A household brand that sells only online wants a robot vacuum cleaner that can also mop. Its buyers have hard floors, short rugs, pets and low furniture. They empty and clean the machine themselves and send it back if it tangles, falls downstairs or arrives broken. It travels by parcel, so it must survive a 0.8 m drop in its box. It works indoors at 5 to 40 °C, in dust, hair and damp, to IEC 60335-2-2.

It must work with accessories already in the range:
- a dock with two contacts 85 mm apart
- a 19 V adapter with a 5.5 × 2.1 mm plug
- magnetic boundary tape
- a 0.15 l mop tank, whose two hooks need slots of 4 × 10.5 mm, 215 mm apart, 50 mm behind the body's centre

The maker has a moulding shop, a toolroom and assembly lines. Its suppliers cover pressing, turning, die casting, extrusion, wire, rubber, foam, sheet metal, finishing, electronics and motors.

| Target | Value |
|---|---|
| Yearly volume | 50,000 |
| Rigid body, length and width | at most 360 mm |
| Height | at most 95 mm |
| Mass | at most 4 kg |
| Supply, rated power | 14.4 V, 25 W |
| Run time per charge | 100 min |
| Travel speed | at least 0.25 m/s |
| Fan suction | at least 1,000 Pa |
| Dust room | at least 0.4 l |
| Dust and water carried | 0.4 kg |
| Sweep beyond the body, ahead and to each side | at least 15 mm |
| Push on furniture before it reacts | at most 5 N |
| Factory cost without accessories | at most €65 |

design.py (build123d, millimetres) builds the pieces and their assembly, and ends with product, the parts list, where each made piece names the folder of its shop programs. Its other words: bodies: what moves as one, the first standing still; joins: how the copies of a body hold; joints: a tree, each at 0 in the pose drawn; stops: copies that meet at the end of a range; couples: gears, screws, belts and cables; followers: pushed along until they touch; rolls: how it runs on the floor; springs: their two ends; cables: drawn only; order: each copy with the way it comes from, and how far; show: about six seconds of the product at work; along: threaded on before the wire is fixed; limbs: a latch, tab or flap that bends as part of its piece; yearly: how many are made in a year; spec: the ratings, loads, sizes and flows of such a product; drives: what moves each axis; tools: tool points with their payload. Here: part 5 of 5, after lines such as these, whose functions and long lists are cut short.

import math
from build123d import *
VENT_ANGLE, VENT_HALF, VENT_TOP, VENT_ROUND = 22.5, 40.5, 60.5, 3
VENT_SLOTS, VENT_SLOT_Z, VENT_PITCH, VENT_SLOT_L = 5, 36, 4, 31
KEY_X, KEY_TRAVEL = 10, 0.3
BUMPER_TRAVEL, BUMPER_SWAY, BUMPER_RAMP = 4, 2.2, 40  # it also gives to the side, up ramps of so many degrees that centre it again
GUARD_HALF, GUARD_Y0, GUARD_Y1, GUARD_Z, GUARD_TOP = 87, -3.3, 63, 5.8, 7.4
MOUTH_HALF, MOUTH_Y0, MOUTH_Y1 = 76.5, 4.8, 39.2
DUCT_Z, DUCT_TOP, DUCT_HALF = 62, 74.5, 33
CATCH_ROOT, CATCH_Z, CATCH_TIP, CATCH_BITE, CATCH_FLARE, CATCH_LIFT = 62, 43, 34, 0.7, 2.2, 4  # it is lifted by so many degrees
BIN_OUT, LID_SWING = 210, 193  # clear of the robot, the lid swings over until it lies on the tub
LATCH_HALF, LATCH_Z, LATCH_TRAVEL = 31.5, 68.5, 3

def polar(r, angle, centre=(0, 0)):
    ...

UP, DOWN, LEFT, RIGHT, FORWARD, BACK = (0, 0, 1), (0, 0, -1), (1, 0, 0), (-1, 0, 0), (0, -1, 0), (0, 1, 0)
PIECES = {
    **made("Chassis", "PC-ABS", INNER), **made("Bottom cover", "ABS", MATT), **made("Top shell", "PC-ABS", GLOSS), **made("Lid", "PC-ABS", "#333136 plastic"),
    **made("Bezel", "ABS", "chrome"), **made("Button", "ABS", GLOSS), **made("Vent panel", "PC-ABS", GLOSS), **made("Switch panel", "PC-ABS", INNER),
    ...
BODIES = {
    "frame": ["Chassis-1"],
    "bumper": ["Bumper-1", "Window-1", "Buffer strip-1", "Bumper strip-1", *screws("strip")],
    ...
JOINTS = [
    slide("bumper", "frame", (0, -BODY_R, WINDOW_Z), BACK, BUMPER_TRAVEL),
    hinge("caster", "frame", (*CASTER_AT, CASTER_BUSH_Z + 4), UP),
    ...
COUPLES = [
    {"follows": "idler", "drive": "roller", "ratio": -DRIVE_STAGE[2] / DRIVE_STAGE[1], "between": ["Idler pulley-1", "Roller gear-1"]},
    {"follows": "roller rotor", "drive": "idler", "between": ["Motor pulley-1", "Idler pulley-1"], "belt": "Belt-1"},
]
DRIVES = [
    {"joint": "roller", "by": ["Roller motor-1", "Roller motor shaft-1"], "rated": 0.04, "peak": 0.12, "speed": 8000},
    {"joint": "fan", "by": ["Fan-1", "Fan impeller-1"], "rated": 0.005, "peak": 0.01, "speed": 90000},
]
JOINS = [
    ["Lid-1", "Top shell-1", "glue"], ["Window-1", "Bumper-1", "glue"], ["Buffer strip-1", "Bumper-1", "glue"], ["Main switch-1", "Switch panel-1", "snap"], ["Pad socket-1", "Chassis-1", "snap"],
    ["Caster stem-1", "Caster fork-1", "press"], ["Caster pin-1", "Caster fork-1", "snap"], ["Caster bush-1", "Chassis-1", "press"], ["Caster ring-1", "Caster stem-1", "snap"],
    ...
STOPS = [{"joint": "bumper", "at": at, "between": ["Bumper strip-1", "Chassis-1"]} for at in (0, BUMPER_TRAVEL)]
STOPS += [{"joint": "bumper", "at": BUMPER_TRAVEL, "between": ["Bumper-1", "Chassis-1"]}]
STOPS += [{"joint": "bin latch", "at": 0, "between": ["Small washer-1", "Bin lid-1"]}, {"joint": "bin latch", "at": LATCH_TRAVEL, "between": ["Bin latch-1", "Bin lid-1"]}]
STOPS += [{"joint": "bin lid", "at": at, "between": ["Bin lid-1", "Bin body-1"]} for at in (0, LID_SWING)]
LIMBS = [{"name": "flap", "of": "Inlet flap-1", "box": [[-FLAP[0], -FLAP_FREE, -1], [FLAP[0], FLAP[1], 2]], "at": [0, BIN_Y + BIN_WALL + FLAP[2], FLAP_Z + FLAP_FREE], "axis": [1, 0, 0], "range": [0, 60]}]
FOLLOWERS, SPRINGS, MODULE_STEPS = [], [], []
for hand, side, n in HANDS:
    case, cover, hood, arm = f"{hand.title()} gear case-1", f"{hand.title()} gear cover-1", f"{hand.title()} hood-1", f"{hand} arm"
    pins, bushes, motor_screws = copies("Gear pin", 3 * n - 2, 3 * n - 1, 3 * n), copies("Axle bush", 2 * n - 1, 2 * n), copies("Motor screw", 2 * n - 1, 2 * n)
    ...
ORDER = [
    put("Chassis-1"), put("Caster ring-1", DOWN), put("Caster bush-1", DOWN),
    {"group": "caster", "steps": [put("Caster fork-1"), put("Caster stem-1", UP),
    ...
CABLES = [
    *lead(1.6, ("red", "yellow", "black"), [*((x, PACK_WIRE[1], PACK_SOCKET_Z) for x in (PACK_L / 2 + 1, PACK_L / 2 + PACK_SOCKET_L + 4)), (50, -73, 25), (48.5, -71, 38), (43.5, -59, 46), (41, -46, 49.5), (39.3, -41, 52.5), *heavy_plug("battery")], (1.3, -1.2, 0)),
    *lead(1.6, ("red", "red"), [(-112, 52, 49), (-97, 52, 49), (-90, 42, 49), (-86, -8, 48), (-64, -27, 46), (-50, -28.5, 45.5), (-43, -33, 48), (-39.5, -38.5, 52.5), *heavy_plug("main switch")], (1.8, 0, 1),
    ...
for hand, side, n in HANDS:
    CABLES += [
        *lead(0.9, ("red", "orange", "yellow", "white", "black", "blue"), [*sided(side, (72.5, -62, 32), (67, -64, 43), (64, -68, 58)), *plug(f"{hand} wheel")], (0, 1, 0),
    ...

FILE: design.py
product = {
    "name": "Robot vacuum cleaner with mopping",  # set up for dry cleaning: the clip-on tank and its cloth are left off
    "yearly": 50000,
    "pieces": PIECES,
    "bodies": BODIES,
    "joins": JOINS,
    "joints": JOINTS,
    "stops": STOPS,
    "couples": COUPLES,
    "followers": FOLLOWERS,
    "springs": SPRINGS,
    "limbs": LIMBS,
    "drives": DRIVES,
    "rolls": {"along": list(FORWARD), "wheels": [["left wheel", "Tyre-1"], ["right wheel", "Tyre-2"], ["caster roller", "Caster roller-1"]]},
    "tools": [{"on": "Bin body-1", "at": [0, 110, 30], "payload_kg": 0.4}],  # a full bin, and the water of the mop tank
    "cables": CABLES,
    "order": ORDER,
    "show": [
        {"move": {"left button": KEY_TRAVEL}, "seconds": 0.3},
        {"move": {"left button": 0, "roll": 330, "left brush": 1080, "right brush": 1080, "roller": 1800, "fan": 3600}, "seconds": 2.2, "steady": True},
        {"move": {"bumper": BUMPER_TRAVEL, "roll": 334, "left brush": 1200, "right brush": 1200, "roller": 2000, "fan": 4000}, "seconds": 0.3},
        {"move": {"bumper": 0, "roll": 150, "left brush": 1800, "right brush": 1800, "roller": 3240, "fan": 6480}, "seconds": 1.4, "steady": True},
        {"move": {"bin latch": LATCH_TRAVEL}, "seconds": 0.3},
        {"move": {"bin": BIN_OUT}, "seconds": 0.7},
        {"move": {"left catch": CATCH_LIFT, "right catch": CATCH_LIFT}, "seconds": 0.2},
        {"move": {"bin lid": 110}, "seconds": 0.6},
        {"move": {"bin lid": 0}, "seconds": 0.5},
        {"move": {"left catch": 0, "right catch": 0}, "seconds": 0.1},
        {"move": {"bin": 0}, "seconds": 0.6},
        {"move": {"bin latch": 0}, "seconds": 0.2},
    ],
    "spec": {"size": [325, 325, 85], "grams": 3500, "volts": 14.4, "watts": 25, "run_hours": 1.67, "flows": [
        {"of": "air", "in": [0, MOUTH_Y1 - 2, GUARD_TOP + 1], "out": [0, 100, 35], "open": {"flap": 60}},
        {"of": "air", "in": [0, 97, DUCT_Z + 6], "out": [*polar(156, VENT_ANGLE + 5), VENT_SLOT_Z + 2 * VENT_PITCH]}]},
}
